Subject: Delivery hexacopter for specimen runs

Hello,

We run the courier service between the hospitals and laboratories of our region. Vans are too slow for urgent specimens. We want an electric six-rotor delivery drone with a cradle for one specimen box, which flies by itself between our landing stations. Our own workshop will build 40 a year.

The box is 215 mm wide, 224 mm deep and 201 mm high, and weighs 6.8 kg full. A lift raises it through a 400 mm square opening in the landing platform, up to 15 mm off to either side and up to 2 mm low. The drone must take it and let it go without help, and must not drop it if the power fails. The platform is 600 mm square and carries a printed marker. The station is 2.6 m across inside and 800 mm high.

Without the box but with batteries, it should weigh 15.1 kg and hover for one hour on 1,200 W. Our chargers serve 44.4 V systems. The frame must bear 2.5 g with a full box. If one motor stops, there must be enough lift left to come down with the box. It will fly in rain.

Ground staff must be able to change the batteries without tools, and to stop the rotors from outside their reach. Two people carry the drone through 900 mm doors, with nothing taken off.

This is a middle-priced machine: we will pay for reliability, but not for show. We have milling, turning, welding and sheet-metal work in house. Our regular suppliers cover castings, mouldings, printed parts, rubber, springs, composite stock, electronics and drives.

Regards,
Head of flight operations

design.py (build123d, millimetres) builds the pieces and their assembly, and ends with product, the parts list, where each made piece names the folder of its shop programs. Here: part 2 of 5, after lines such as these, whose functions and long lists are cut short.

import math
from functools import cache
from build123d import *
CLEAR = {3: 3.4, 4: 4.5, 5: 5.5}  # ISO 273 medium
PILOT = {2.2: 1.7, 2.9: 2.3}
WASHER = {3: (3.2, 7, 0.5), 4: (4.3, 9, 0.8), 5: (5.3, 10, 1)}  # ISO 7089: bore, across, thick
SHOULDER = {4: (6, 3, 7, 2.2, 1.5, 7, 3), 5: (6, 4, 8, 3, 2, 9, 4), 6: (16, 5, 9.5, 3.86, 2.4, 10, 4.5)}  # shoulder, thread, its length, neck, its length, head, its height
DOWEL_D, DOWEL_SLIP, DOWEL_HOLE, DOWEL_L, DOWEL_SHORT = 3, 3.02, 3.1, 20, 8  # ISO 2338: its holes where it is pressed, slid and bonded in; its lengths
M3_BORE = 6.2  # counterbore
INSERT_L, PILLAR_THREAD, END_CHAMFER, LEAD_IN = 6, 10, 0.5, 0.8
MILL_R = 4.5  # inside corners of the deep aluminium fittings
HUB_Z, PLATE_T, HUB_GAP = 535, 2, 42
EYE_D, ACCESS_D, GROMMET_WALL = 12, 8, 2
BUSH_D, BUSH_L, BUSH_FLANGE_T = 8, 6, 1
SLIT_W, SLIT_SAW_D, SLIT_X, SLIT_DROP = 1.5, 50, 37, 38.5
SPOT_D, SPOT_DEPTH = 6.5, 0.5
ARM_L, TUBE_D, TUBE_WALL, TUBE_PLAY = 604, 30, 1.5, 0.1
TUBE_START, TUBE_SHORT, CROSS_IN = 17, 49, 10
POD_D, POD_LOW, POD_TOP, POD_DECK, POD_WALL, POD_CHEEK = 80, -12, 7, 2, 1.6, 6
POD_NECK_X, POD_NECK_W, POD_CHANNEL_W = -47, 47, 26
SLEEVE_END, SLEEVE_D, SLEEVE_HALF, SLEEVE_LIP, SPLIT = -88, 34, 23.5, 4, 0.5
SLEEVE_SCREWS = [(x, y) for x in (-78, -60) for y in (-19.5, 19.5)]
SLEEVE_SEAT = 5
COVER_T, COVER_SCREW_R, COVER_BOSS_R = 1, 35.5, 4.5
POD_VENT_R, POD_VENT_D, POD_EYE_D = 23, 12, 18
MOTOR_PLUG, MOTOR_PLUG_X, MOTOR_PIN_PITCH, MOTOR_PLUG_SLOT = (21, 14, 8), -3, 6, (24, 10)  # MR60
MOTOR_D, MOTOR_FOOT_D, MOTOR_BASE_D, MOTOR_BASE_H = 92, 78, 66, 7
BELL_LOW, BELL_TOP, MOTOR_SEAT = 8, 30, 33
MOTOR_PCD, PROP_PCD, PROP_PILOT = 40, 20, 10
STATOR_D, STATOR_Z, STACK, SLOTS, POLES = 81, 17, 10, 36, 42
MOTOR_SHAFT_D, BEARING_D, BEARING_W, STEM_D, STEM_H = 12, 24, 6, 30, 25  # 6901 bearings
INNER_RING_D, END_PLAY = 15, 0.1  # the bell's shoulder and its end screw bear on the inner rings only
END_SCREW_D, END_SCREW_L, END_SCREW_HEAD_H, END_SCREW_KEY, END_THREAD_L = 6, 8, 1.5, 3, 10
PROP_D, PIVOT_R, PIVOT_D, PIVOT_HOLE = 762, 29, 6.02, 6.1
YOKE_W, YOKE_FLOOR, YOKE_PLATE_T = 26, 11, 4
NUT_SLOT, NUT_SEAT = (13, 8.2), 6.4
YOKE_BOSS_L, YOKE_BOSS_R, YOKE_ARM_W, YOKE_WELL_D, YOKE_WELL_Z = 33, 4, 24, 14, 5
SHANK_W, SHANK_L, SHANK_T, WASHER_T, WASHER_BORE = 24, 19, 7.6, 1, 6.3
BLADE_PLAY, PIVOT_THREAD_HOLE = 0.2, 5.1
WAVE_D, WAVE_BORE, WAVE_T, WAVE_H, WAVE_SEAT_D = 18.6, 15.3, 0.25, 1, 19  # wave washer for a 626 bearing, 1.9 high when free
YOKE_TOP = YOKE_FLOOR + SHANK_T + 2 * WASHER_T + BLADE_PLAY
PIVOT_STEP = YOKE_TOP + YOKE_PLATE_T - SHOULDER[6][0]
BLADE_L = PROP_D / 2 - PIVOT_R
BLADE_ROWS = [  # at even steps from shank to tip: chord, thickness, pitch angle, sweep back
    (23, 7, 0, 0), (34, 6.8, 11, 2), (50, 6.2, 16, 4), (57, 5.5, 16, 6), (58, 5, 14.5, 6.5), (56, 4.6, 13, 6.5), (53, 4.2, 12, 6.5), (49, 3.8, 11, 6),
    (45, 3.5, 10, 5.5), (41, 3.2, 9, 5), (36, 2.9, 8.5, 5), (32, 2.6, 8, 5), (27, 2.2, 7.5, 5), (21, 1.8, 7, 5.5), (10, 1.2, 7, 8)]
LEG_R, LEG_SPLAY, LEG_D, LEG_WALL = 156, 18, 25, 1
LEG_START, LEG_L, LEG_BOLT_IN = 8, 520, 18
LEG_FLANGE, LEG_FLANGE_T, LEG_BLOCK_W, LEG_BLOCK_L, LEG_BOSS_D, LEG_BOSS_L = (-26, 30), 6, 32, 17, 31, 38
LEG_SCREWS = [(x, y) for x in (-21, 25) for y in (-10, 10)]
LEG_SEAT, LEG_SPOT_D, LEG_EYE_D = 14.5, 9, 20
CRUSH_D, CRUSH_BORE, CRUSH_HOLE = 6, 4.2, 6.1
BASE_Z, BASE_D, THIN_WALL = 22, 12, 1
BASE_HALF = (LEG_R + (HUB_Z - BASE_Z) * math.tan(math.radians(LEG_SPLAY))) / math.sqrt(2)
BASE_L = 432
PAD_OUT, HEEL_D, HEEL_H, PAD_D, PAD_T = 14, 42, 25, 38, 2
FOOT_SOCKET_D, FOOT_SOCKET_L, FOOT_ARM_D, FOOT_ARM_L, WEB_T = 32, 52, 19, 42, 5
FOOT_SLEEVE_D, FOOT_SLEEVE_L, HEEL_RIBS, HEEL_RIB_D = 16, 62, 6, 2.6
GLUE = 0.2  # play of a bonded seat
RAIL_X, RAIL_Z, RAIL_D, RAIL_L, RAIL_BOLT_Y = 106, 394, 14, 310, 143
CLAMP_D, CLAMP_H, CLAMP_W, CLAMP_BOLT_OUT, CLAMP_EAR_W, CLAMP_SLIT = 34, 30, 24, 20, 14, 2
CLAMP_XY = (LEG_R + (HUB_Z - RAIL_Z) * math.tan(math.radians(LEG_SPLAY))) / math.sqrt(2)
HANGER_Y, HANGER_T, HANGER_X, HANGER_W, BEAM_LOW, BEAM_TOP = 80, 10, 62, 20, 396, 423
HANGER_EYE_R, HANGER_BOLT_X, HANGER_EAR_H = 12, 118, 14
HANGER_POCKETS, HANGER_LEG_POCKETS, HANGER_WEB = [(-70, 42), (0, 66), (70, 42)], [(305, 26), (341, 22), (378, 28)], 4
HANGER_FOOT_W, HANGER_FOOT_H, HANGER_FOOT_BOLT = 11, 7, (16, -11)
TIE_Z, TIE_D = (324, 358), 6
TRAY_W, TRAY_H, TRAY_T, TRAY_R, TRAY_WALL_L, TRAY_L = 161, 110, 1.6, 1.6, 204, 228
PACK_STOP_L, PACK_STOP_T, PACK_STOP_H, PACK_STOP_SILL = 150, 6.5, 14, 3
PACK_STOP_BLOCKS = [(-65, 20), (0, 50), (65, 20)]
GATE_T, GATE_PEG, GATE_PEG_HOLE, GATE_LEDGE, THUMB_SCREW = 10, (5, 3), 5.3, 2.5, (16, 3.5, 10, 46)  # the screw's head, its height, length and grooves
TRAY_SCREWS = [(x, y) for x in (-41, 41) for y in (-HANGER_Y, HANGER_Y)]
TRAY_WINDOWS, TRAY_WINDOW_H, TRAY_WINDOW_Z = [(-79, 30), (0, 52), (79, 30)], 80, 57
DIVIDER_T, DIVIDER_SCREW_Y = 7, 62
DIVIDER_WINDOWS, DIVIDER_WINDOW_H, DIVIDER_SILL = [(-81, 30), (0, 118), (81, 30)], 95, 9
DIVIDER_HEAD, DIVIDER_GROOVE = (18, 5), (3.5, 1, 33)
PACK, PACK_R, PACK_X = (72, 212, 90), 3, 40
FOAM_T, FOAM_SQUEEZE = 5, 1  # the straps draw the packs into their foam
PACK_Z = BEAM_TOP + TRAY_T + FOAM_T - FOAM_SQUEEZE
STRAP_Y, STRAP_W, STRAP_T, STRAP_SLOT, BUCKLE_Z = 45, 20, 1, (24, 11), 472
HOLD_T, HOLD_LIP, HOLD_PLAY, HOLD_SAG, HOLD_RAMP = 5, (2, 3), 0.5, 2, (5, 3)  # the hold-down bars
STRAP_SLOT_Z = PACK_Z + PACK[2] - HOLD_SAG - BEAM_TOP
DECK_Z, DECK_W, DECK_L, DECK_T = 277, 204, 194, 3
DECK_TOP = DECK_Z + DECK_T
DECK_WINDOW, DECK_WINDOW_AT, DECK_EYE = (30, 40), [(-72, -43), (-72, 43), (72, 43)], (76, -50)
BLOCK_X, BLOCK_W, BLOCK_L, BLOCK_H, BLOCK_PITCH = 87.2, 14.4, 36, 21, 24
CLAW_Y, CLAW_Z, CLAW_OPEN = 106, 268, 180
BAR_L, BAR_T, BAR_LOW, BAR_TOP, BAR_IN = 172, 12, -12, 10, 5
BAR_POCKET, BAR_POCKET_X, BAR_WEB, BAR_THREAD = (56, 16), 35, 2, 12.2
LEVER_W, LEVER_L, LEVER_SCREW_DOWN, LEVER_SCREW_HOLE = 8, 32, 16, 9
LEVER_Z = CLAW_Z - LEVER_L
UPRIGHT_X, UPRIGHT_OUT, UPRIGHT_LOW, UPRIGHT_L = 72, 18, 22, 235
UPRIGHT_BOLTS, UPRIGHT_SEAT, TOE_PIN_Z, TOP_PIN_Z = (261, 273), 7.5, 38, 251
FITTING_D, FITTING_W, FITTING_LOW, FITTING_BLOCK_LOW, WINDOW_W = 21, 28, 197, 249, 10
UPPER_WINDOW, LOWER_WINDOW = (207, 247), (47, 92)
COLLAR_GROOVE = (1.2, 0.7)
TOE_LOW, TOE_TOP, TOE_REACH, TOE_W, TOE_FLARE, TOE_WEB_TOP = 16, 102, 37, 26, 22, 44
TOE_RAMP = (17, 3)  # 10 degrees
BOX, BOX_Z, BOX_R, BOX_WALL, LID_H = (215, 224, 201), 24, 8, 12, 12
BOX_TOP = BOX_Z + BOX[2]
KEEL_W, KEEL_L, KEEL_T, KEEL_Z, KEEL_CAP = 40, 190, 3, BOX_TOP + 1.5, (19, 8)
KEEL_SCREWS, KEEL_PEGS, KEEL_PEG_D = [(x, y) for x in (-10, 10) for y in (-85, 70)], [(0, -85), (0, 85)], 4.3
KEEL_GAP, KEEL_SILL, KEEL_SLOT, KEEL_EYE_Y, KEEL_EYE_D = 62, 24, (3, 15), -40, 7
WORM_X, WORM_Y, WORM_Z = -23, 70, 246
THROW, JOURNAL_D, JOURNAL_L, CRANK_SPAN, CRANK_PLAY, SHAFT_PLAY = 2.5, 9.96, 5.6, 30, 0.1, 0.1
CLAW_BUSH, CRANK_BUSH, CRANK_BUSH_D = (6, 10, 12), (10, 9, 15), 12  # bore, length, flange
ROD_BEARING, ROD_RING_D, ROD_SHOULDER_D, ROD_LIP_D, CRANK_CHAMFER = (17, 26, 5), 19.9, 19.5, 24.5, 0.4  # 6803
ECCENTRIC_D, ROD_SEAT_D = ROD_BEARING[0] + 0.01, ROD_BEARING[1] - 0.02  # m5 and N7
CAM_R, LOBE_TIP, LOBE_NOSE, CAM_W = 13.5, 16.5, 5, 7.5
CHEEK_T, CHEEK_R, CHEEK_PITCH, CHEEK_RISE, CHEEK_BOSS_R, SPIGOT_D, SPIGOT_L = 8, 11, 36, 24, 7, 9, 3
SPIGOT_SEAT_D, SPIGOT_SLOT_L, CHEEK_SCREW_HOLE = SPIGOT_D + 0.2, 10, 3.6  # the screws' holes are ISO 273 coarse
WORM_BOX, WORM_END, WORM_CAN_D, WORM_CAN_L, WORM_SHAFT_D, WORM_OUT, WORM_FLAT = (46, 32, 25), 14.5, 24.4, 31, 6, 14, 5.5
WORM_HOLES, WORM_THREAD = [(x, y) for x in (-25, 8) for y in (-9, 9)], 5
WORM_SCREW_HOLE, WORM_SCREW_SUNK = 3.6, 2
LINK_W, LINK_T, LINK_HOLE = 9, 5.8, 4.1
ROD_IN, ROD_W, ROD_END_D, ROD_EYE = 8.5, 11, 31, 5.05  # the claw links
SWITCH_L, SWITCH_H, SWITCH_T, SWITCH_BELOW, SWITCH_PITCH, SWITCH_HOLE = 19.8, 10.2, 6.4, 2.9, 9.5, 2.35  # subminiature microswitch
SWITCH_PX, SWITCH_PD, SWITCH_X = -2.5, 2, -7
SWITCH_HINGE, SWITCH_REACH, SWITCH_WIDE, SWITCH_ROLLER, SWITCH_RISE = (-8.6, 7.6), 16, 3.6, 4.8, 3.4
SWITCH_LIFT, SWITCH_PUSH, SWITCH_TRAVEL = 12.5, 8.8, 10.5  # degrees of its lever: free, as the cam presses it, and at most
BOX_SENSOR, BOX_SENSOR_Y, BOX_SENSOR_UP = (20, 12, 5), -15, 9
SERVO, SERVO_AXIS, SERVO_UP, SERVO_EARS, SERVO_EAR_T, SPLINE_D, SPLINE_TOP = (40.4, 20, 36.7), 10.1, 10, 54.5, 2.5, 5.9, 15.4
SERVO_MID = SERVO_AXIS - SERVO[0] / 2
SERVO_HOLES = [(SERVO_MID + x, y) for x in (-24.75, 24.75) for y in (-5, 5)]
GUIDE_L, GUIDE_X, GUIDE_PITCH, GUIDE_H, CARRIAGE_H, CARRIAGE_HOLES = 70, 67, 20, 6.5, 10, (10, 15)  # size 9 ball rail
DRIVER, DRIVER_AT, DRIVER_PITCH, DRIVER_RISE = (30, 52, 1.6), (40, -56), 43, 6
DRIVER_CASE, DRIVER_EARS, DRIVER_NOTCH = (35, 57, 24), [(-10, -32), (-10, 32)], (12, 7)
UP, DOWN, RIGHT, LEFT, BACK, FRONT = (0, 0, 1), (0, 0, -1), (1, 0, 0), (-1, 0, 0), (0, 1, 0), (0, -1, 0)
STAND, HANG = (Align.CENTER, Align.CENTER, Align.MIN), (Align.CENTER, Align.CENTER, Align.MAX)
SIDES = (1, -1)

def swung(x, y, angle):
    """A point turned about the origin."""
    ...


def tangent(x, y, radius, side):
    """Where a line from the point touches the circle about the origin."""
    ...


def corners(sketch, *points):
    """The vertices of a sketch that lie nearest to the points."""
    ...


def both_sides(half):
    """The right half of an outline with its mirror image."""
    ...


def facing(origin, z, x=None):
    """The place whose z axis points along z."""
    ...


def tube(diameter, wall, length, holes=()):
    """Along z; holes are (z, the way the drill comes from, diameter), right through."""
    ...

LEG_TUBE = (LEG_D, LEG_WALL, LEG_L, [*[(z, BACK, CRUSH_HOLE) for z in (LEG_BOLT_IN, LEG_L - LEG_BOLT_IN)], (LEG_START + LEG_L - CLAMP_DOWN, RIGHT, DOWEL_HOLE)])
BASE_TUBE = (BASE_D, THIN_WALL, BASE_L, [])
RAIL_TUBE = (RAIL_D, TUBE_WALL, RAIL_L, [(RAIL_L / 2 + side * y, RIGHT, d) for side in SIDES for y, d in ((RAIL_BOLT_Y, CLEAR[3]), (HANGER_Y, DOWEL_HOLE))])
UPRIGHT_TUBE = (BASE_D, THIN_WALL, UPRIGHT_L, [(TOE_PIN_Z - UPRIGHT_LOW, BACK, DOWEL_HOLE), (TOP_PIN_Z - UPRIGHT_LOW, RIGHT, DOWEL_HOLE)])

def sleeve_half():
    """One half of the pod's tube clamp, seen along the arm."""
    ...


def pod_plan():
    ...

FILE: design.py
def pod_room():
    """The room under the deck, with the cover's three bosses and the way to the tube."""
    room_r, bosses = POD_D / 2 - POD_WALL, [swung(COVER_SCREW_R, 0, 120 * k) for k in range(3)]
    with BuildSketch() as room:
        Circle(room_r)
        with Locations(*bosses):
            Circle(COVER_BOSS_R, mode=Mode.SUBTRACT)
        fillet([v for v in room.vertices() if min(math.dist((v.X, v.Y), at) for at in bosses) < COVER_BOSS_R + 0.1 and abs(math.hypot(v.X, v.Y) - room_r) < 0.01], 3.5)
        RectangleRounded(-POD_NECK_X - POD_CHEEK, POD_NECK_W - 2 * POD_WALL, 3.5, align=(Align.MAX, Align.CENTER))
        RectangleRounded(TUBE_SHORT + 6, POD_CHANNEL_W, 3.5, align=(Align.MAX, Align.CENTER))
    return room.sketch


@cache
def make_motor_pod():
    """About the motor's axis and the arm's."""
    with BuildPart() as pod:
        extrude(Plane.XY.offset(POD_LOW) * pod_plan(), amount=POD_TOP - POD_LOW)
        extrude(Plane.YZ.offset(SLEEVE_END) * sleeve_half(), amount=POD_NECK_X - SLEEVE_END, dir=RIGHT)
        with Locations(facing((SLEEVE_END, 0, 0), LEFT)):
            CounterSinkHole((TUBE_D + TUBE_PLAY) / 2, (TUBE_D + TUBE_PLAY) / 2 + END_CHAMFER, -TUBE_SHORT - SLEEVE_END, 90)
        extrude(Plane.XY.offset(POD_LOW) * pod_room(), amount=POD_TOP - POD_DECK - POD_LOW, mode=Mode.SUBTRACT)
        with Locations((0, 0, POD_TOP)):
            Hole(POD_EYE_D / 2, POD_DECK)
            with PolarLocations(POD_VENT_R, 3, 0, 270):
                Hole(POD_VENT_D / 2, POD_DECK)
            with PolarLocations(MOTOR_PCD / 2, 4, 45):
                Hole(CLEAR[4] / 2, POD_DECK)
        with BuildSketch(Plane.XY.offset(POD_TOP)):
            with Locations((0, -POD_VENT_R)):
                RectangleRounded(*MOTOR_PLUG_SLOT, 3.5)  # passes the motor's plug
        extrude(amount=-POD_DECK, mode=Mode.SUBTRACT)
        with Locations(*[facing((*swung(COVER_SCREW_R, 0, 120 * k), POD_LOW), DOWN) for k in range(3)]):
            Hole(1.5, PILLAR_THREAD)
        with Locations(*[(x, y, SLEEVE_SEAT) for x, y in SLEEVE_SCREWS]):
            Cylinder(M3_BORE / 2, SLEEVE_D, align=STAND, mode=Mode.SUBTRACT)
            Hole(CLEAR[3] / 2, SLEEVE_SEAT)
        with Locations((-TUBE_SHORT - CROSS_IN, 0, SLEEVE_D / 2)):
            CounterBoreHole(CLEAR[3] / 2, SPOT_D / 2, SPOT_DEPTH, depth=SLEEVE_D / 2)
    return pod.part


CAP_L = POD_NECK_X - SLEEVE_END - 0.5


@cache
def make_pod_cap():
    with BuildPart() as cap:
        extrude(Plane.YZ * sleeve_half(), amount=CAP_L, dir=RIGHT)
        with Locations(facing((0, 0, 0), LEFT)):
            Hole((TUBE_D + TUBE_PLAY) / 2)
        with Locations(*[(x - SLEEVE_END, y, 0) for x, y in SLEEVE_SCREWS]):
            Hole(1.5)
    return cap.part


@cache
def make_pod_cover():
    with BuildPart() as cover:
        with BuildSketch():
            add(pod_plan())
            with PolarLocations(COVER_SCREW_R, 3):
                Circle(CLEAR[3] / 2, mode=Mode.SUBTRACT)
        extrude(amount=COVER_T)
    return cover.part


BOSS_CORNER = (YOKE_BOSS_L / 2 - YOKE_BOSS_R - PIVOT_R, YOKE_W / 2 - YOKE_BOSS_R)  # from a blade's pivot


def yoke_plan():
    """The boss, tapering to a round end at each blade's pivot."""
    x, y = tangent(*BOSS_CORNER, YOKE_ARM_W / 2 - YOKE_BOSS_R, -1)
    grow = YOKE_BOSS_R / math.hypot(x, y)
    flank = [(PIVOT_R + x * (1 + grow), y * (1 + grow)), (PIVOT_R + BOSS_CORNER[0] + x * grow, BOSS_CORNER[1] + y * grow)]
    with BuildSketch() as plan:
        RectangleRounded(YOKE_BOSS_L, YOKE_W, YOKE_BOSS_R)
        Polygon(*both_sides([*[(u, -v) for u, v in flank[::-1]], *flank]), align=None)
        with GridLocations(2 * PIVOT_R, 1, 2, 1):
            Circle(YOKE_ARM_W / 2)
    return plan.sketch


@cache
def make_propeller_hub():
    with BuildPart() as hub:
        extrude(yoke_plan(), amount=YOKE_FLOOR)
        with BuildSketch(Plane.XY.offset(YOKE_FLOOR)):
            RectangleRounded(YOKE_BOSS_L, YOKE_W, YOKE_BOSS_R)  # its corners stop the folded blades
        extrude(amount=YOKE_TOP - YOKE_FLOOR)
        with Locations((0, 0, YOKE_TOP)):
            CounterBoreHole(PROP_PILOT / 2, YOKE_WELL_D / 2, YOKE_TOP - YOKE_WELL_Z)  # H7 on the motor's pilot
        with PolarLocations(PROP_PCD / 2, 4, 45):
            Hole(CLEAR[3] / 2)
        with Locations(*[(side * PIVOT_R, 0, YOKE_FLOOR) for side in SIDES]):  # the screw's shoulder stands on the step, and takes the blade's pull in double shear
            CounterBoreHole(PIVOT_THREAD_HOLE / 2, PIVOT_D / 2, YOKE_FLOOR - PIVOT_STEP)
        with BuildSketch():
            with GridLocations(2 * PIVOT_R, 1, 2, 1):
                SlotOverall(*NUT_SLOT)  # keeps the pivot's locknut from turning
        extrude(amount=NUT_SEAT, mode=Mode.SUBTRACT)
    return hub.part


@cache
def make_propeller_plate():
    with BuildPart() as plate:
        with BuildSketch():
            add(yoke_plan())
            Circle(PROP_PILOT / 2, mode=Mode.SUBTRACT)
            with PolarLocations(PROP_PCD / 2, 4, 45):
                Circle(CLEAR[3] / 2, mode=Mode.SUBTRACT)
            with GridLocations(2 * PIVOT_R, 1, 2, 1):
                Circle(PIVOT_D / 2, mode=Mode.SUBTRACT)
        extrude(amount=YOKE_PLATE_T)
        with GridLocations(2 * PIVOT_R, 1, 2, 1):
            Cylinder(WAVE_SEAT_D / 2, WAVE_H - BLADE_PLAY, align=STAND, mode=Mode.SUBTRACT)  # seats of the wave washers
    return plate.part


@cache
def make_blade_washer():
    """As wide as the shank, whose bending moment it bears; skimmed to thickness, so that the blade keeps its play."""
    return tube(SHANK_W, (SHANK_W - WASHER_BORE) / 2, WASHER_T)


def aerofoil(x, chord, thick, pitch, sweep):
    """A blade's section with its nose toward +y."""
    points = []
    for k in range(16):
        t = 2 * math.pi * k / 16
        blunt = 1 + (0.45 * math.cos(t) if pitch else 0)
        camber = 0.04 * chord * math.sin(t) ** 2 if pitch else 0
        y, z = swung(chord / 2 * math.cos(t), thick / 2 * math.sin(t) * blunt + camber, pitch)
        points.append(Vector(x, y - sweep, z))
    return Face(Wire([Edge.make_spline(points, periodic=True, parameters=list(range(17)))]))


@cache
def make_blade_ccw():
    with BuildPart() as blade:
        step = (BLADE_L - SHANK_L) / (len(BLADE_ROWS) - 1)
        loft([aerofoil(SHANK_L + k * step, *row) for k, row in enumerate(BLADE_ROWS)])
        with BuildSketch():
            Circle(SHANK_W / 2)
            Rectangle(SHANK_L, SHANK_W, align=(Align.MIN, Align.CENTER))
            Circle(PIVOT_HOLE / 2, mode=Mode.SUBTRACT)
        extrude(amount=SHANK_T / 2, both=True)
    return blade.part


@cache
def make_blade_cw():
    with BuildPart() as blade:
        mirror(make_blade_ccw(), about=Plane.XZ)
    return blade.part

@cache
def make_motor_base():
    with BuildPart() as base:
        Cone(MOTOR_FOOT_D / 2, MOTOR_BASE_D / 2, MOTOR_BASE_H, align=STAND)
        with BuildSketch(Plane.XY.offset(2)):
            with PolarLocations(MOTOR_BASE_D / 2, 12, 15):
                SlotOverall(16, 8)  # air inlets
        extrude(amount=MOTOR_BASE_H, mode=Mode.SUBTRACT)
        with PolarLocations(MOTOR_PCD / 2, 4, 45):
            Hole(2)
        Cylinder(STEM_D / 2, STEM_H, align=STAND)
        with Locations(facing((0, 0, STEM_H), UP), facing((0, 0, 0), DOWN)):
            CounterBoreHole(BEARING_D / 2 - 1.5, BEARING_D / 2, BEARING_W)
    return base.part


@cache
def make_motor_stator():
    with BuildPart() as stator:
        with Locations((0, 0, STATOR_Z)):
            Cylinder(STATOR_D / 2, STACK)  # laminated teeth
            Cylinder(STATOR_D / 2 - 2, STACK + 6)  # coils
            Cylinder(STATOR_D / 2 - 11, STACK + 6, mode=Mode.SUBTRACT)
            Cylinder(STATOR_D / 2 - 10, STACK - 4)  # carrier
            Cylinder(STEM_D / 2, STACK, mode=Mode.SUBTRACT)
            with PolarLocations(STATOR_D / 2, SLOTS):
                Box(18, 1.2, STACK + 6, mode=Mode.SUBTRACT)
    return stator.part


MAGNET_D = MOTOR_D - 5


@cache
def make_motor_magnets():
    with BuildPart() as ring:
        with BuildSketch(Plane.XY.offset(STATOR_Z)):
            Circle(MAGNET_D / 2)
            Circle(STATOR_D / 2 + 0.5, mode=Mode.SUBTRACT)
            with PolarLocations(STATOR_D / 2 + 0.5, POLES):
                Rectangle(3.6, 1, mode=Mode.SUBTRACT)
        extrude(amount=STACK / 2 + 1, both=True)
    return ring.part


@cache
def make_motor_bell():
    with BuildPart() as bell:
        with Locations((0, 0, BELL_LOW)):
            Cylinder(MOTOR_D / 2, BELL_TOP - BELL_LOW, align=STAND)
        chamfer(bell.edges().group_by(Axis.Z)[-1], 1.5)
        with Locations((0, 0, BELL_LOW)):
            Cylinder(MAGNET_D / 2, BELL_TOP - BELL_LOW - 2.5, align=STAND, mode=Mode.SUBTRACT)
        with BuildSketch(Plane.XY.offset(BELL_TOP)):
            with PolarLocations(MOTOR_D / 3, 6):
                RectangleRounded(16, 18, 5)  # air windows
        extrude(amount=-3, mode=Mode.SUBTRACT)
        with Locations((0, 0, MOTOR_SEAT)):
            Cylinder(STEM_D / 2, MOTOR_SEAT - STEM_H - 0.5, align=HANG)
            Cylinder(INNER_RING_D / 2, MOTOR_SEAT - STEM_H, align=HANG)  # shoulder on the upper bearing
            Cylinder(MOTOR_SHAFT_D / 2, MOTOR_SEAT + END_PLAY, align=HANG)
            Cylinder(PROP_PILOT / 2 - 0.02, 4, align=STAND)
            with PolarLocations(PROP_PCD / 2, 4, 45):
                Hole(1.5, 6.5)
        with Locations(facing((0, 0, -END_PLAY), DOWN)):
            Hole(END_SCREW_D / 2, END_THREAD_L)
    return bell.part


@cache
def make_motor_end_screw():
    """Seated on the shaft's end with thread locker; its head carries the rotor's thrust into the lower bearing."""
    with BuildPart() as screw:
        Cylinder(INNER_RING_D / 2, END_SCREW_HEAD_H, align=STAND)
        Cylinder(END_SCREW_D / 2, END_SCREW_L, align=HANG)
        with BuildSketch(Plane.XY.offset(END_SCREW_HEAD_H)):
            RegularPolygon(END_SCREW_KEY / 2, 6, major_radius=False)
        extrude(amount=-END_SCREW_KEY, mode=Mode.SUBTRACT)
    return screw.part


@cache
def make_motor_bearing():
    with BuildPart() as bearing:
        Cylinder(BEARING_D / 2, BEARING_W, align=STAND)
        Hole(MOTOR_SHAFT_D / 2 + 0.02)
        for z in (0, BEARING_W - 0.3):  # shields
            with BuildSketch(Plane.XY.offset(z)):
                Circle(BEARING_D / 2 - 1.5)
                Circle(INNER_RING_D / 2, mode=Mode.SUBTRACT)
            extrude(amount=0.3, mode=Mode.SUBTRACT)
    return bearing.part


# ---------------------------------------------------------------- legs and base
@cache
def make_leg_socket():
    """The leg runs down its z axis; the flange leans by the splay."""
    half, slope = LEG_BLOCK_W / 2, math.tan(math.radians(LEG_SPLAY))
    flange = [swung(x, z, -LEG_SPLAY) for x, z in ((LEG_FLANGE[1], -LEG_FLANGE_T), (LEG_FLANGE[1], 0), (LEG_FLANGE[0], 0), (LEG_FLANGE[0], -LEG_FLANGE_T))]
    under = lambda x: (x, -x * slope - LEG_FLANGE_T / math.cos(math.radians(LEG_SPLAY)))
    with BuildPart() as socket:
        with BuildSketch(Plane.XZ) as side:
            Polygon(*flange, under(-half), (-half, -LEG_BOSS_L), (half, -LEG_BOSS_L), under(half), align=None)
            fillet(corners(side, under(-half), under(half)), MILL_R)
        extrude(amount=half, both=True)
        with BuildSketch(Plane.XY.offset(-LEG_BLOCK_L)):
            Rectangle(2 * LEG_BLOCK_W, 2 * LEG_BLOCK_W)
            Circle(LEG_BOSS_D / 2, mode=Mode.SUBTRACT)
        extrude(amount=-LEG_BOSS_L, mode=Mode.SUBTRACT)
        with Locations(facing((0, 0, -LEG_BOSS_L), DOWN)):
            CounterSinkHole((LEG_D + TUBE_PLAY) / 2, (LEG_D + TUBE_PLAY) / 2 + 0.5, LEG_BOSS_L - LEG_START, 90)
            Hole(LEG_EYE_D / 2)  # saves weight
        with Locations(*[facing((0, side * LEG_SEAT, -LEG_START - LEG_BOLT_IN), (0, side, 0)) for side in SIDES]):
            Cylinder(LEG_SPOT_D / 2, 2, align=STAND, mode=Mode.SUBTRACT)
            Hole(CRUSH_HOLE / 2, LEG_SEAT)
        with Locations(*[Rot(0, LEG_SPLAY, 0) * Pos(x, y) for x, y in LEG_SCREWS]):
            Hole(2, LEG_FLANGE_T + 5)
    return socket.part


@cache
def make_leg():
    return tube(*LEG_TUBE)


CRUSH_TUBE = (CRUSH_D, (CRUSH_D - CRUSH_BORE) / 2, 2 * LEG_SEAT)


@cache
def make_crush_sleeve():
    """Lies between a cross bolt's head and nut, so that the bolt doesn't squeeze the leg."""
    return tube(*CRUSH_TUBE)


@cache
def make_base_tube():
    return tube(*BASE_TUBE)


LEG_TO_BASE = (HUB_Z - BASE_Z) / math.cos(math.radians(LEG_SPLAY))
FOOT_LEG = Pos(0, 0, BASE_Z) * Rot(0, 0, 45) * Rot(0, -LEG_SPLAY, 0)
FOOT_FLOOR = LEG_TO_BASE - LEG_START - LEG_L


@cache
def make_foot():
    """On the floor, under the point where leg and base tubes meet."""
    mouths = [facing((-FOOT_SLEEVE_L, 0, BASE_Z), LEFT), facing((0, -FOOT_SLEEVE_L, BASE_Z), FRONT)]
    with BuildPart() as foot:
        with Locations((PAD_OUT, PAD_OUT, PAD_T)):
            Cylinder(HEEL_D / 2, HEEL_H - PAD_T, align=STAND)
        fillet(foot.edges().filter_by(GeomType.CIRCLE), 1.5)
        with Locations(FOOT_LEG * Pos(0, 0, -6)):
            Cylinder(FOOT_SOCKET_D / 2, FOOT_SOCKET_L + 6, align=STAND)
        for turn in (Plane.YZ, Plane.XZ.reverse()):  # an arm sweeps from the heel to each base tube
            across = 1 if turn == Plane.YZ else math.copysign(1, turn.x_dir.X)
            upward = math.copysign(1, turn.y_dir.Z)
            for along, shift, z, wide, high in ((10, 10, 15, 16, 12.5), (-12, 3, 19.5, 12, 11), (-FOOT_ARM_L, 0, BASE_Z, FOOT_ARM_D / 2, FOOT_ARM_D / 2 - 0.1)):
                with BuildSketch(turn.offset(along)):
                    with Locations((across * shift, upward * z)):
                        Ellipse(wide, high)
            loft()
        for plane in (Plane.XZ, Plane.YZ):  # webs to the base tubes
            with BuildSketch(plane):
                Polygon((-FOOT_ARM_L + 2, BASE_Z + 5), (-6, BASE_Z + 5), (-12, BASE_Z + 30), (-19, BASE_Z + 30), align=None)
            extrude(amount=WEB_T / 2, both=True)
        with Locations(*mouths):
            Cylinder(FOOT_SLEEVE_D / 2, FOOT_SLEEVE_L - FOOT_ARM_L + 2, align=HANG)
        with BuildSketch(Plane.XZ.rotated((0, 0, 45))):  # web to the heel, with its ribbed edge
            low, high = Vector(38, HEEL_H + 1), Vector(16, BASE_Z + 26)
            Polygon((5, HEEL_H - 3), (38, HEEL_H - 3), low, high, (0, BASE_Z + 50), (-4, BASE_Z + 46), align=None)
            with Locations(*[low + (high - low) * (k + 1) / (HEEL_RIBS + 1) for k in range(HEEL_RIBS)]):
                Circle(HEEL_RIB_D / 2)
        extrude(amount=WEB_T, both=True)
        with BuildSketch(Plane.XY.offset(PAD_T)):  # pockets above the pad
            with Locations((PAD_OUT, PAD_OUT)):
                Circle(PAD_D / 2 - 2.5)
                Rectangle(PAD_D, 3, mode=Mode.SUBTRACT)
                Rectangle(3, PAD_D, mode=Mode.SUBTRACT)
        extrude(amount=HEEL_H - PAD_T - 5, mode=Mode.SUBTRACT)
        with Locations(FOOT_LEG):
            with Locations((0, 0, FOOT_FLOOR)):
                Cylinder((LEG_D + GLUE) / 2, FOOT_SOCKET_L, align=STAND, mode=Mode.SUBTRACT)
            with Locations((0, 0, FOOT_SOCKET_L)):
                CounterSinkHole((LEG_D + GLUE) / 2, (LEG_D + GLUE) / 2 + LEAD_IN, 2 * LEAD_IN, 90)
            with Locations(*[facing((0, side * LEG_SEAT, FOOT_FLOOR + LEG_BOLT_IN), (0, side, 0)) for side in SIDES]):
                Cylinder(5, 20, align=STAND, mode=Mode.SUBTRACT)
                Hole(CRUSH_HOLE / 2, LEG_SEAT)
        with Locations(*mouths):
            CounterSinkHole((BASE_D + GLUE) / 2, (BASE_D + GLUE) / 2 + LEAD_IN, FOOT_SLEEVE_L + BASE_L / 2 - BASE_HALF, 90)
    return foot.part


@cache
def make_foot_pad():
    with BuildPart() as pad:
        Cylinder(PAD_D / 2, PAD_T, align=STAND)
    return pad.part


# ---------------------------------------------------------------- cradle
LEG_WAY = Vector(0, 0, 1).rotate(Axis.Y, -LEG_SPLAY).rotate(Axis.Z, 45)
CLAMP_PLANE = Plane(origin=(0, 0, 0), z_dir=LEG_WAY, x_dir=Vector(BACK).cross(LEG_WAY))
CLAMP_RAIL = (RAIL_X - CLAMP_XY, RAIL_BOLT_Y - CLAMP_XY, 0)
RAIL_SEAT = 10


@cache
def make_leg_clamp_right():
    with BuildPart() as clamp:
        with BuildSketch(Plane.XZ.offset(-CLAMP_RAIL[1])):
            with Locations((CLAMP_RAIL[0], 0)):
                Circle(CLAMP_H / 2)
                Rectangle(-CLAMP_RAIL[0], CLAMP_H, align=(Align.MIN, Align.CENTER))
        extrude(amount=CLAMP_W / 2, both=True)
        with BuildSketch(CLAMP_PLANE):
            Circle(CLAMP_D / 2)
            RectangleRounded(CLAMP_EAR_W, CLAMP_BOLT_OUT + 6, 2, align=(Align.CENTER, Align.MAX))
        extrude(amount=CLAMP_H, both=True)
        Box(4 * CLAMP_D, 4 * CLAMP_D, CLAMP_H, mode=Mode.INTERSECT)
        with BuildSketch(CLAMP_PLANE):
            Circle((LEG_D + TUBE_PLAY) / 2)
            Rectangle(CLAMP_SLIT, CLAMP_D, align=(Align.CENTER, Align.MAX))
        extrude(amount=CLAMP_H, both=True, mode=Mode.SUBTRACT)
        with Locations(*[CLAMP_PLANE.location * facing((side * CLAMP_EAR_W / 2, -CLAMP_BOLT_OUT, 0), (side, 0, 0)) for side in SIDES]):
            Cylinder(4.5, 6, align=STAND, mode=Mode.SUBTRACT)
            Hole(CLEAR[4] / 2, CLAMP_EAR_W)
        with Locations(facing(CLAMP_RAIL, BACK)):
            Hole((RAIL_D + GLUE) / 2)
        with Locations(*[facing(Vector(CLAMP_RAIL) + (0, side * CLAMP_W / 2, 0), (0, side, 0)) for side in SIDES]):
            CounterSinkHole((RAIL_D + GLUE) / 2, (RAIL_D + GLUE) / 2 + LEAD_IN, CLAMP_W / 2, 90)
        with Locations(Rot(0, 0, 45) * Rot(0, -LEG_SPLAY, 0) * facing((0, 0, 0), RIGHT)):  # a dowel into the leg sets its height and turn
            Cylinder(DOWEL_HOLE / 2, CLAMP_D, align=STAND, mode=Mode.SUBTRACT)
        with Locations(*[facing((*CLAMP_RAIL[:2], side * RAIL_SEAT), (0, 0, side)) for side in SIDES]):
            Cylinder(4.5, CLAMP_H, align=STAND, mode=Mode.SUBTRACT)
            Hole(CLEAR[3] / 2, RAIL_SEAT)
    return clamp.part


@cache
def make_leg_clamp_left():
    with BuildPart() as clamp:
        mirror(make_leg_clamp_right(), about=Plane.YZ)
    return clamp.part


@cache
def make_cradle_rail():
    return tube(*RAIL_TUBE)


HANGER_INSERTS = [(side * (HANGER_X + end * HANGER_FOOT_BOLT[0]), end * HANGER_FOOT_BOLT[1]) for side in SIDES for end in SIDES]


@cache
def make_hanger():
    """About the middle between the two rails; its pockets look toward the other hanger."""
    low, top, sole = BEAM_LOW - RAIL_Z, BEAM_TOP - RAIL_Z, DECK_TOP - RAIL_Z
    inner, outer = HANGER_X - HANGER_W / 2, HANGER_X + HANGER_W / 2
    half = [(inner, low), (inner, sole), (outer, sole), (outer, low - 5), (RAIL_X, low - 5), (RAIL_X + 4, 8), (RAIL_X + 4, top - 6), (RAIL_X - 4, top)]
    with BuildPart() as hanger:
        with BuildSketch(Plane.XZ) as face:
            Polygon(*both_sides(half), align=None)
            fillet(corners(face, *both_sides([half[0], half[3]])), 7)
            with GridLocations(2 * RAIL_X, 1, 2, 1):
                Circle(HANGER_EYE_R)
            with GridLocations(2 * HANGER_BOLT_X - 4, 1, 2, 1):
                RectangleRounded(13, HANGER_EAR_H, 1)
            with GridLocations(2 * RAIL_X, 1, 2, 1):
                Circle((RAIL_D + TUBE_PLAY) / 2, mode=Mode.SUBTRACT)
            with GridLocations(2 * HANGER_BOLT_X, 1, 2, 1):
                Rectangle(20, SLIT_W, mode=Mode.SUBTRACT)
            with Locations(*[(side * HANGER_X, z - RAIL_Z) for side in SIDES for z in TIE_Z]):
                Circle(CLEAR[3] / 2, mode=Mode.SUBTRACT)
        extrude(amount=HANGER_T / 2, both=True)
        with BuildSketch(Plane.XZ.offset(HANGER_T / 2)):
            for x, width in HANGER_POCKETS:
                with Locations((x, (low + top) / 2)):
                    RectangleRounded(width, top - low - 2 * HANGER_WEB, 4)
            for z, height in HANGER_LEG_POCKETS:
                with Locations(*[(side * HANGER_X, z - RAIL_Z) for side in SIDES]):
                    RectangleRounded(HANGER_W - 2 * HANGER_WEB, height, 4)
        extrude(amount=HANGER_WEB - HANGER_T, mode=Mode.SUBTRACT)
        with BuildSketch(Plane.XY.offset(sole)):  # the feet lie askew, so that their screws are clear of the claw drive
            for side in SIDES:
                SlotCenterPoint((side * HANGER_X, 0), (side * (HANGER_X + HANGER_FOOT_BOLT[0]), HANGER_FOOT_BOLT[1]), HANGER_FOOT_W)
            with Locations(*HANGER_INSERTS):
                Circle(2, mode=Mode.SUBTRACT)
        extrude(amount=HANGER_FOOT_H)
        with Locations(*[facing((x * RAIL_X, y * HANGER_T / 2, 0), (0, y, 0)) for x in SIDES for y in SIDES]):
            CounterSinkHole((RAIL_D + TUBE_PLAY) / 2, (RAIL_D + TUBE_PLAY) / 2 + LEAD_IN, HANGER_T / 2, 90)
        with Locations(*[(side * RAIL_X, 0, DOWEL_L / 2) for side in SIDES]):  # a dowel through each rail sets its place
            Cylinder(DOWEL_HOLE / 2, 3 * HANGER_EYE_R, align=HANG, mode=Mode.SUBTRACT)
        with Locations(*[facing((x * HANGER_BOLT_X, 0, z * HANGER_EAR_H / 2), (0, 0, z)) for x in SIDES for z in SIDES]):
            Cylinder(3.6, 6, align=STAND, mode=Mode.SUBTRACT)
            Hole(CLEAR[3] / 2, HANGER_EAR_H)
        with Locations(*[(x, 0, top) for x, _ in TRAY_SCREWS[::2]]):
            Hole(2.5, INSERT_L + 4)
    return hanger.part


PACK_TOP = PACK_Z + PACK[2]


def channel(width, height):
    """A U of the tray's sheet, standing on y = 0."""
    with BuildSketch() as section:
        RectangleRounded(width, 2 * height, TRAY_R + TRAY_T, align=(Align.CENTER, Align.MIN))
        with Locations((0, TRAY_T)):
            RectangleRounded(width - 2 * TRAY_T, 2 * height, TRAY_R, align=(Align.CENTER, Align.MIN), mode=Mode.SUBTRACT)
        Rectangle(width, height, align=(Align.CENTER, Align.MIN), mode=Mode.INTERSECT)
    return section.sketch


def wall_windows():
    """Windows and strap slots of the tray's walls, from its underside."""
    with BuildSketch() as windows:
        for y, width in TRAY_WINDOWS:
            with Locations((y, TRAY_WINDOW_Z)):
                RectangleRounded(width, TRAY_WINDOW_H, 6)
        with Locations(*[(side * STRAP_Y, STRAP_SLOT_Z + STRAP_SLOT[1] / 2) for side in SIDES]):
            RectangleRounded(*STRAP_SLOT, 1)
    return windows.sketch


TRAY_FLOOR_WINDOW = (40, 110)
PACK_STOP_Y = (TRAY_L - PACK_STOP_T) / 2
PACK_STOP_SCREWS = [(x, -PACK_STOP_Y) for x, _ in PACK_STOP_BLOCKS]
GATE_Y = TRAY_L / 2 - PACK_STOP_T + GATE_T / 2
GATE_PEG_X = [x for x, _ in PACK_STOP_BLOCKS if x]


@cache
def make_battery_tray():
    with BuildPart() as tray:
        extrude(Plane.XZ * channel(TRAY_W, TRAY_H), amount=TRAY_WALL_L / 2, both=True)
        with BuildSketch():
            with Locations((0, -TRAY_L / 2)):
                RectangleRounded(PACK_STOP_L, TRAY_L / 2 + GATE_Y + GATE_T / 2 + GATE_LEDGE, 2, align=(Align.CENTER, Align.MIN))
        extrude(amount=TRAY_T)
        extrude(Plane.YZ * wall_windows(), amount=TRAY_W, both=True, mode=Mode.SUBTRACT)
        with BuildSketch():
            with Locations(*TRAY_SCREWS, (0, GATE_Y)):
                Circle(CLEAR[4] / 2)
            with Locations(*[(x, GATE_Y) for x in GATE_PEG_X]):
                Circle(GATE_PEG_HOLE / 2)
            with Locations((0, -DIVIDER_SCREW_Y), (0, DIVIDER_SCREW_Y), *PACK_STOP_SCREWS):
                Circle(CLEAR[3] / 2)
            with GridLocations(2 * PACK_X, 1, 2, 1):
                RectangleRounded(*TRAY_FLOOR_WINDOW, 8)
        extrude(amount=TRAY_T, mode=Mode.SUBTRACT)
    return tray.part


@cache
def make_pack_stop():
    """Three blocks with round tops on a sill, at the front of the packs."""
    with BuildPart() as stop:
        for x, width in PACK_STOP_BLOCKS:
            with Locations((x, 0)):
                Box(width, PACK_STOP_T, PACK_STOP_H, align=STAND)
        fillet(stop.edges().group_by(Axis.Z)[-1], 3)
        Box(PACK_STOP_L, PACK_STOP_T, PACK_STOP_SILL, align=STAND)
        with Locations(*[facing((x, 0, 0), DOWN) for x, _ in PACK_STOP_BLOCKS]):
            Hole(PILOT[2.9] / 2, 10)
    return stop.part


@cache
def make_pack_gate():
    """The rear stop. Two pegs in the tray take the packs' push, and a thumb screw keeps it down; without it the packs slide straight out."""
    with BuildPart() as gate:
        Box(PACK_STOP_L, GATE_T, PACK_STOP_H, align=STAND)
        fillet(gate.edges().group_by(Axis.Z)[-1], 3)
        with Locations(*[(x, 0) for x in GATE_PEG_X]):
            Cylinder(GATE_PEG[0] / 2, GATE_PEG[1], align=HANG)
        chamfer(gate.edges().group_by(Axis.Z)[0], LEAD_IN)
        with Locations(facing((0, 0, 0), DOWN)):
            Hole(2.5, INSERT_L + 4)
    return gate.part


HOLD_END = TRAY_W / 2 + HOLD_PLAY + HOLD_LIP[0]


@cache
def make_hold_down_bar():
    """Carries a strap across the bay. Slack, it lies in the walls' slots, and a pack that slides in lifts it by its ramp."""
    with BuildPart() as bar:
        with BuildSketch(Plane.YZ):
            Polygon(*both_sides([(STRAP_W / 2 - HOLD_RAMP[0], 0), (STRAP_W / 2, HOLD_RAMP[1]), (STRAP_W / 2, HOLD_T)]), align=None)
        extrude(amount=HOLD_END, both=True)
        with Locations(*[(side * (HOLD_END - HOLD_LIP[0] / 2), 0, HOLD_T) for side in SIDES]):
            Box(HOLD_LIP[0], STRAP_W, HOLD_T + HOLD_LIP[1], align=HANG)  # lips outside the walls
        fillet(bar.edges().filter_by(Axis.Y).group_by(Axis.Z)[-1], HOLD_LIP[0])
    return bar.part


@cache
def make_bay_divider():
    with BuildPart() as divider:
        with BuildSketch(Plane.YZ):
            with Locations((0, TRAY_T)):
                RectangleRounded(TRAY_WALL_L, TRAY_H - TRAY_T, 3, align=(Align.CENTER, Align.MIN))
            for y, width in DIVIDER_WINDOWS:
                with Locations((y, DIVIDER_SILL)):
                    RectangleRounded(width, DIVIDER_WINDOW_H, 4, align=(Align.CENTER, Align.MIN), mode=Mode.SUBTRACT)
        extrude(amount=DIVIDER_T / 2, both=True)
        with BuildSketch(Plane.XZ) as head:
            with Locations((0, TRAY_H)):
                Rectangle(*DIVIDER_HEAD, align=(Align.CENTER, Align.MAX))
            chamfer(head.vertices().group_by(Axis.Y)[0], 3)
        extrude(amount=TRAY_WALL_L / 2, both=True)
        with Locations(*[(0, end * (TRAY_WALL_L - DIVIDER_GROOVE[1]) / 2, TRAY_H - DIVIDER_HEAD[1]) for end in SIDES]):
            Box(*DIVIDER_GROOVE, align=HANG, mode=Mode.SUBTRACT)
        with Locations(*[facing((0, side * DIVIDER_SCREW_Y, TRAY_T), DOWN) for side in SIDES]):
            Hole(PILOT[2.9] / 2, 10)
    return divider.part


@cache
def make_battery_foam():
    with BuildPart() as foam:
        with BuildSketch():
            RectangleRounded(PACK[0] - 6, TRAY_WALL_L - 6, 4)
            RectangleRounded(*TRAY_FLOOR_WINDOW, 8, mode=Mode.SUBTRACT)
            with GridLocations(1, 2 * HANGER_Y, 1, 2):
                Circle(6, mode=Mode.SUBTRACT)
        extrude(amount=FOAM_T)
    return foam.part


LIP_LOW = PACK_TOP - HOLD_LIP[1] - BEAM_TOP


def strap_loop(grow):
    """Under the tray, up outside its walls and along the top of a hold-down bar."""
    with BuildSketch(Plane.XZ) as loop:
        Polygon(*both_sides([(TRAY_W / 2 + grow, -grow), (HOLD_END + grow, LIP_LOW), (HOLD_END + grow, PACK_TOP + HOLD_T - BEAM_TOP + grow)]), align=None)
        fillet(loop.vertices().group_by(Axis.Y)[0], TRAY_R + TRAY_T + grow)
        fillet(loop.vertices().group_by(Axis.Y)[-1], HOLD_LIP[0] + grow)
    return loop.sketch


@cache
def make_battery_strap():
    with BuildPart() as strap:
        extrude(strap_loop(STRAP_T), amount=STRAP_W / 2, both=True)
        extrude(strap_loop(0), amount=STRAP_W, both=True, mode=Mode.SUBTRACT)
        with BuildSketch(Plane.XZ):
            with Locations((HOLD_END + STRAP_T, BUCKLE_Z - BEAM_TOP)):
                RectangleRounded(4, 7, 1)  # buckle
        extrude(amount=STRAP_W / 2, both=True)
    return strap.part


# ---------------------------------------------------------------- gripper
GUIDE_HOLES = [GUIDE_X + GUIDE_PITCH * (k - 1.5) for k in range(4)]
BLOCK_SCREWS = [(x * (BLOCK_X + BLOCK_W / 2), y * CLAW_Y + end * BLOCK_PITCH / 2) for x in SIDES for y in SIDES for end in SIDES]
HANGER_BOLTS = [(x, side * (HANGER_Y + y)) for side in SIDES for x, y in HANGER_INSERTS]
DRIVER_SCREWS = [(DRIVER_AT[0] + x, DRIVER_AT[1] + y) for x, y in DRIVER_EARS]


@cache
def make_deck():
    with BuildPart() as deck:
        with BuildSketch() as plan:
            Rectangle(DECK_W, DECK_L)
            with GridLocations(DECK_W / 2 + BLOCK_X, 1, 2, 1):
                Rectangle(DECK_W / 2 - BLOCK_X, 2 * CLAW_Y + BLOCK_L)
            fillet(plan.vertices(), 3)
            with Locations((0, SERVO_MID)):
                RectangleRounded(SERVO[1] + 2, SERVO[0] + 1.6, 2, mode=Mode.SUBTRACT)
            with Locations(*[(y, x) for x, y in SERVO_HOLES], *KEEL_PEGS):
                Circle(CLEAR[4] / 2, mode=Mode.SUBTRACT)
            with Locations(*BLOCK_SCREWS, *HANGER_BOLTS, *KEEL_SCREWS, *DRIVER_SCREWS, *[(side * x, 0) for side in SIDES for x in GUIDE_HOLES]):
                Circle(CLEAR[3] / 2, mode=Mode.SUBTRACT)
            with Locations(*DECK_WINDOW_AT):
                RectangleRounded(*DECK_WINDOW, 8, mode=Mode.SUBTRACT)
            with Locations(DECK_EYE):
                Circle(EYE_D / 2, mode=Mode.SUBTRACT)
        extrude(amount=DECK_T)
    return deck.part


@cache
def make_corner_block():
    """About the claw's pivot, from its inner face."""
    top = DECK_Z - CLAW_Z
    with BuildPart() as block:
        with BuildSketch(Plane.YZ) as side:
            with Locations((0, top)):
                Rectangle(BLOCK_L, BLOCK_H, align=(Align.CENTER, Align.MAX))
            fillet(side.vertices().group_by(Axis.Y)[0], 4)
        extrude(amount=BLOCK_W)
        with Locations(facing((0, 0, 0), LEFT)):
            CounterSinkHole(BUSH_D / 2, BUSH_D / 2 + END_CHAMFER, BLOCK_W, 90)  # reamed H7
        with Locations(*[(BLOCK_W / 2, end * BLOCK_PITCH / 2, top) for end in SIDES]):
            Hole(2, INSERT_L + 2)
    return block.part


BAR_OUT = BAR_T - BAR_IN
LINK_PLAY = (SHOULDER[4][0] - LINK_T) / 2
LEVER_X = LINK_PLAY - ROD_IN  # the face that its link's pin seats on
LEVER_SCREWS = [facing((LEVER_X + LEVER_W / 2, BAR_OUT - BAR_T / 2, BAR_TOP), UP), facing((LEVER_X + LEVER_W / 2, BAR_OUT, -LEVER_SCREW_DOWN), BACK)]


@cache
def make_claw_bar():
    """About its pivot; the uprights stand on its +y face."""
    mid = (BAR_LOW + BAR_TOP) / 2
    with BuildPart() as bar:
        with BuildSketch(Plane.XZ.offset(BAR_IN)) as face:
            with Locations((0, mid)):
                Rectangle(BAR_L, BAR_TOP - BAR_LOW)
            with Locations((LEVER_X, 0)):
                Rectangle(LEVER_W, LEVER_L + 5, align=(Align.MIN, Align.MAX))
            fillet(corners(face, (LEVER_X, BAR_LOW), (LEVER_X + LEVER_W, BAR_LOW)), 3.5)
        extrude(amount=-BAR_T)
        with BuildSketch(Plane.XZ.offset(BAR_IN)):
            with Locations(*[(side * BAR_POCKET_X, mid) for side in SIDES]):
                RectangleRounded(*BAR_POCKET, 3.5)
        extrude(amount=BAR_WEB - BAR_T, mode=Mode.SUBTRACT)
        with Locations(*[facing((side * UPRIGHT_X, 0, z - CLAW_Z), BACK) for side in SIDES for z in UPRIGHT_BOLTS]):
            Hole(2)
        with Locations(*[facing((side * BAR_L / 2, 0, 0), (side, 0, 0)) for side in SIDES]):
            Hole(2.5, BAR_THREAD)
        with Locations(facing((LEVER_X, 0, -LEVER_L), LEFT)):
            Hole(2, LEVER_W)
        with Locations(*LEVER_SCREWS):
            Hole(1.5, LEVER_SCREW_HOLE)
    return bar.part


@cache
def make_upright():
    return tube(*UPRIGHT_TUBE)


def sleeve_window(span):
    with BuildSketch(Plane.XZ) as window:
        with Locations((0, sum(span) / 2)):
            RectangleRounded(WINDOW_W, span[1] - span[0], 2)
    return window.sketch

def collar_groove(z):
    """Round the collar at a sleeve's free end."""
    with BuildSketch(Plane.XZ) as groove:
        with Locations((FITTING_D / 2, z)):
            Rectangle(2 * COLLAR_GROOVE[1], COLLAR_GROOVE[0])
    return groove.sketch


@cache
def make_upper_fitting():
    """About the upright, with z from the floor; its window looks toward +y. The upright ends below the screws, which clamp solid nylon."""
    top, back = CLAW_Z + BAR_TOP, BAR_OUT - UPRIGHT_OUT
    with BuildPart() as fitting:
        with Locations((0, 0, FITTING_LOW)):
            Cylinder(FITTING_D / 2, top - FITTING_LOW, align=STAND)
        chamfer(fitting.edges().filter_by(GeomType.CIRCLE), 1)
        revolve(collar_groove((FITTING_LOW + UPPER_WINDOW[0]) / 2), Axis.Z, mode=Mode.SUBTRACT)
        with BuildSketch(Plane.XZ.offset(-back)):
            with Locations((0, top)):
                RectangleRounded(FITTING_W, top - FITTING_BLOCK_LOW, 3, align=(Align.CENTER, Align.MAX))
        extrude(amount=back - 3)
        with Locations(facing((0, 0, FITTING_LOW), DOWN)):
            CounterSinkHole((BASE_D + GLUE) / 2, (BASE_D + GLUE) / 2 + LEAD_IN, UPRIGHT_LOW + UPRIGHT_L - FITTING_LOW, 90)
        extrude(sleeve_window(UPPER_WINDOW), amount=FITTING_D, dir=BACK, mode=Mode.SUBTRACT)
        with Locations(facing((0, 0, TOP_PIN_Z), RIGHT)):
            Hole(DOWEL_HOLE / 2)
        with Locations(*[facing((0, UPRIGHT_SEAT, z), BACK) for z in UPRIGHT_BOLTS]):
            Cylinder(WASHER[4][1] / 2 + 0.2, FITTING_D, align=STAND, mode=Mode.SUBTRACT)
            Hole(CLEAR[4] / 2, FITTING_D)
    return fitting.part


@cache
def make_toe_fitting():
    """About the upright, with z from the floor; its toe points toward -y and flares toward the middle of the box."""
    half = FITTING_D / 2
    with BuildPart() as fitting:
        with Locations((0, 0, TOE_LOW + 1)):
            Cylinder(half, TOE_TOP - TOE_LOW - 1, align=STAND)
        chamfer(fitting.edges().group_by(Axis.Z)[-1], 1)
        revolve(collar_groove((TOE_TOP + LOWER_WINDOW[1]) / 2), Axis.Z, mode=Mode.SUBTRACT)
        with BuildSketch(Plane.XY.offset(TOE_LOW)) as toe:
            flare = (-TOE_FLARE - 2, -6)
            Circle(half + 0.5)
            Polygon((-TOE_W / 2, -TOE_REACH), (TOE_W / 2, -TOE_REACH), (half, 0), tangent(*flare, half, -1), flare, align=None)
            fillet([*toe.vertices().group_by(Axis.Y)[0], *corners(toe, flare)], 4)
        extrude(amount=BOX_Z - TOE_LOW)
        with BuildSketch(Plane.XZ.offset(8)) as web:
            Polygon((0, BOX_Z), (0, TOE_WEB_TOP), (2 - half, TOE_WEB_TOP), (-half - 2, BOX_Z + 5), (2 - TOE_FLARE, BOX_Z), align=None)
            fillet(corners(web, (-half - 2, BOX_Z + 5)), 10)
        extrude(amount=-4)
        with BuildSketch(Plane.YZ):  # the ramp lifts a box that is handed up low; the box then lies right under the claw's pivot
            Polygon((-TOE_REACH, BOX_Z - TOE_RAMP[1]), (TOE_RAMP[0] - TOE_REACH, BOX_Z), (-TOE_REACH, BOX_Z), align=None)
        extrude(amount=TOE_W, both=True, mode=Mode.SUBTRACT)
        with Locations((0, 0, TOE_TOP)):
            CounterSinkHole((BASE_D + GLUE) / 2, (BASE_D + GLUE) / 2 + LEAD_IN, TOE_TOP - UPRIGHT_LOW, 90)
        extrude(sleeve_window(LOWER_WINDOW), amount=FITTING_D, dir=BACK, mode=Mode.SUBTRACT)
        with Locations(facing((0, 0, TOE_PIN_Z), BACK)):
            Hole(DOWEL_HOLE / 2)
    return fitting.part


@cache
def make_left_toe_fitting():
    with BuildPart() as fitting:
        mirror(make_toe_fitting(), about=Plane.YZ)
    return fitting.part


# The claw crank turns all round: half a turn opens the claws, and the next shuts them on dead centre, where no load on them can turn it
CRANK = facing((0, WORM_Y, WORM_Z), RIGHT, BACK)
LEVER_PINS = {side: (-side * CLAW_Y - WORM_Y, LEVER_Z - WORM_Z) for side in SIDES}  # for each end of the crank, in its coordinates
ECCENTRICS = {side: (-THROW * x / math.hypot(x, y), -THROW * y / math.hypot(x, y)) for side, (x, y) in LEVER_PINS.items()}
ROLLER = Vector(SWITCH_HINGE) + swung(SWITCH_REACH, SWITCH_RISE, SWITCH_LIFT - SWITCH_PUSH)  # a switch's roller, pressed
LOBE_ANGLE = math.degrees(math.asin(ROLLER.X / (LOBE_TIP + SWITCH_ROLLER / 2)))
SWITCH_Y = WORM_Y - ROLLER.Y - ROLLER.X / math.tan(math.radians(LOBE_ANGLE))
SWITCH_PLACES = {name: facing((SWITCH_X + k * SWITCH_T, SWITCH_Y, WORM_Z), RIGHT, DOWN) for k, name in enumerate(("shut switch", "open switch"))}
SENSOR_PLACE = facing((KEEL_T - KEEL_W / 2, BOX_SENSOR_Y, BOX_TOP + BOX_SENSOR_UP), RIGHT, FRONT)
WORM_PLACE = CRANK * Pos(0, 0, WORM_X)
WORM_WALL = -WORM_X - CRANK_SPAN / 2
CHEEK_SCREWS = [(side * CHEEK_PITCH / 2, CHEEK_RISE) for side in SIDES]


@cache
def make_keel():
    """From its sole, which keeps the box's lid from lifting; it carries the claw drive and the switches."""
    height, drop = DECK_Z - KEEL_Z, Pos(0, 0, -KEEL_Z)
    inner_face, switches = drop * WORM_PLACE * Pos(0, 0, WORM_WALL), drop * SWITCH_PLACES["shut switch"]
    with BuildPart() as keel:
        with BuildSketch():
            RectangleRounded(KEEL_W, KEEL_L, 2)
            with Locations((KEEL_T, KEEL_T)):
                Rectangle(KEEL_W, KEEL_L, mode=Mode.SUBTRACT)
        extrude(amount=height)
        with Locations((0, (KEEL_CAP[0] + 2 - KEEL_L) / 2, height)):
            Box(KEEL_W, KEEL_CAP[0] - 2, KEEL_CAP[1], align=HANG)
        with BuildSketch(Plane(drop * CRANK).offset(CRANK_SPAN / 2)):  # the bridge over the crank, which carries the cheek
            with Locations((0, DECK_Z - WORM_Z)):
                Rectangle(CHEEK_PITCH, KEEL_CAP[1], align=(Align.CENTER, Align.MAX))
            with Locations(*CHEEK_SCREWS):
                Circle(CHEEK_BOSS_R)
        extrude(amount=-(CRANK_SPAN + KEEL_W) / 2)
        with Locations(*[drop * CRANK * Pos(*at, CRANK_SPAN / 2) for at in CHEEK_SCREWS]):
            CounterBoreHole(2, SPIGOT_SEAT_D / 2, SPIGOT_L, SPIGOT_L + INSERT_L + 2)
        with BuildSketch(Plane(drop * CRANK).offset(CRANK_SPAN / 2)):  # the rear seat locates the cheek; the front one is a slot, which keeps it from turning
            with Locations(CHEEK_SCREWS[1]):
                SlotOverall(SPIGOT_SLOT_L, SPIGOT_SEAT_D)
        extrude(amount=-SPIGOT_L, mode=Mode.SUBTRACT)
        with BuildSketch(Plane.YZ):  # a finger link passes over the wall, and the motor's leads through it
            with Locations((0, KEEL_SILL)):
                RectangleRounded(KEEL_GAP, height, 4, align=(Align.CENTER, Align.MIN))
            with Locations((KEEL_EYE_Y, WORM_Z - KEEL_Z)):
                Circle(KEEL_EYE_D / 2)
        extrude(amount=-KEEL_W, mode=Mode.SUBTRACT)
        with BuildSketch(Plane.XZ):  # the front claw's link passes through the end
            with Locations((ROD_IN - 1.5, KEEL_SLOT[0])):
                RectangleRounded(KEEL_W, KEEL_SLOT[1], 2, align=Align.MIN)
        extrude(amount=KEEL_L, mode=Mode.SUBTRACT)
        with Locations(inner_face * Pos(WORM_END - WORM_BOX[0] / 2, 0)):
            Box(*WORM_BOX[:2], WORM_WALL, align=HANG)
        with Locations(switches):
            Box(SWITCH_PITCH + 7, 7, KEEL_W / 2 + SWITCH_X, align=HANG)
        with Locations(drop * SENSOR_PLACE):
            Box(SWITCH_PITCH + 7, 7, 2 * KEEL_T, align=HANG)
        with Locations(switches, drop * SENSOR_PLACE):
            with GridLocations(SWITCH_PITCH, 1, 2, 1):
                Hole(PILOT[2.2] / 2, 9)
        with Locations(inner_face):
            CounterSinkHole(CRANK_BUSH_D / 2, CRANK_BUSH_D / 2 + END_CHAMFER, WORM_WALL, 90)  # reamed H7; the bush in it also centres the gearbox's boss
            with Locations(*WORM_HOLES):
                CounterBoreHole(WORM_SCREW_HOLE / 2, 3.5, WORM_SCREW_SUNK, WORM_WALL)
                Cylinder(3.5, CRANK_SPAN / 2, align=STAND, mode=Mode.SUBTRACT)
        with Locations(*[(x, y, height) for x, y in KEEL_SCREWS]):
            Hole(PILOT[2.9] / 2, KEEL_CAP[1])
        with Locations(*[(x, y, height - 1) for x, y in KEEL_PEGS]):
            Cylinder(KEEL_PEG_D / 2, DECK_T + 1, align=STAND)
        chamfer(keel.edges().group_by(Axis.Z)[-1], END_CHAMFER)
    return keel.part


def hull(big, small, apart):
    """Two circles on the x axis with their common tangents; the big one lies about the origin."""
    angle = math.degrees(math.acos((big - small) / apart))
    (x0, y0), (x1, y1) = swung(big, 0, angle), swung(small, 0, angle)
    with BuildSketch() as outline:
        with BuildLine():
            ThreePointArc((x0, y0), (-big, 0), (x0, -y0))
            Line((x0, -y0), (apart + x1, -y1))
            ThreePointArc((apart + x1, -y1), (apart + small, 0), (apart + x1, y1))
            Line((apart + x1, y1), (x0, y0))
        make_face()
    return outline.sketch


@cache
def make_crank_cheek():
    """Carries the crank's outer bush, and plugs into the keel with two spigots."""
    with BuildPart() as cheek:
        with BuildSketch():
            for x, y in CHEEK_SCREWS:
                add(hull(CHEEK_R, CHEEK_BOSS_R - 0.5, math.hypot(x, y)), rotation=math.degrees(math.atan2(y, x)))
            Polygon((0, 0), *[(x, y + 3) for x, y in CHEEK_SCREWS], align=None)
        extrude(amount=CHEEK_T)
        with Locations(*CHEEK_SCREWS):
            Cylinder(SPIGOT_D / 2, SPIGOT_L, align=HANG)
        chamfer(cheek.edges().group_by(Axis.Z)[0], END_CHAMFER)
        with Locations(*CHEEK_SCREWS):
            Hole(CHEEK_SCREW_HOLE / 2)
        with Locations(facing((0, 0, 0), DOWN)):
            CounterSinkHole(CRANK_BUSH_D / 2, CRANK_BUSH_D / 2 + END_CHAMFER, CHEEK_T, 90)  # reamed H7
    return cheek.part


ECCENTRIC_END = CRANK_SPAN / 2 - BUSH_FLANGE_T - CRANK_PLAY
CRANK_END = ECCENTRIC_END + JOURNAL_L


def shaft_section(play):
    """The worm gear motor's 6 mm shaft with its flat."""
    with BuildSketch() as section:
        Circle((WORM_SHAFT_D + play) / 2)
        with Locations((WORM_FLAT - WORM_SHAFT_D / 2 + play / 2, 0)):
            Rectangle(WORM_SHAFT_D, WORM_SHAFT_D, align=(Align.MIN, Align.CENTER), mode=Mode.SUBTRACT)
    return section.sketch


@cache
def make_claw_crank():
    """From its middle outward, each end has a cam for a switch, an eccentric for a link, and a journal. It floats dry on the motor's shaft, whose flat drives it."""
    with BuildPart() as crank:
        Cylinder(CAM_R, 2 * CAM_W, rotation=(0, 0, LOBE_ANGLE + 90))
        for side, eccentric in ECCENTRICS.items():
            with BuildSketch():
                add(hull(CAM_R, LOBE_NOSE, LOBE_TIP - LOBE_NOSE), rotation=LOBE_ANGLE + 90 - 90 * side)
            extrude(amount=side * CAM_W)
            with Locations(facing((*eccentric, 0), (0, 0, side))):
                Cylinder(ROD_SHOULDER_D / 2, ROD_IN, align=STAND)
                Cylinder(ECCENTRIC_D / 2, ECCENTRIC_END, align=STAND)
        chamfer(crank.edges().group_by(Axis.Z)[0] + crank.edges().group_by(Axis.Z)[-1], CRANK_CHAMFER)
        Cylinder(JOURNAL_D / 2, 2 * CRANK_END)
        chamfer(crank.edges().group_by(Axis.Z)[0] + crank.edges().group_by(Axis.Z)[-1], CRANK_CHAMFER)
        extrude(shaft_section(SHAFT_PLAY), amount=CRANK_END, both=True, mode=Mode.SUBTRACT)
    return crank.part


def claw_link(side):
    """About its bearing, which stops on a lip."""
    length = math.dist(ECCENTRICS[side], LEVER_PINS[side])
    with BuildPart() as link:
        with BuildSketch() as face:
            Circle(ROD_END_D / 2)
            SlotCenterPoint((length / 2, 0), (length, 0), ROD_W)
            fillet(corners(face, *[(ROD_END_D / 2, y * ROD_W / 2) for y in SIDES]), 12)
            with Locations((length, 0)):
                Circle(ROD_EYE / 2, mode=Mode.SUBTRACT)
        extrude(amount=LINK_T)
        with Locations((0, 0, LINK_T)):
            CounterSinkHole(ROD_SEAT_D / 2, ROD_SEAT_D / 2 + END_CHAMFER, ROD_BEARING[2], 90)
            Hole(ROD_LIP_D / 2)
    return link.part


@cache
def make_front_claw_link():
    return claw_link(1)


@cache
def make_rear_claw_link():
    return claw_link(-1)
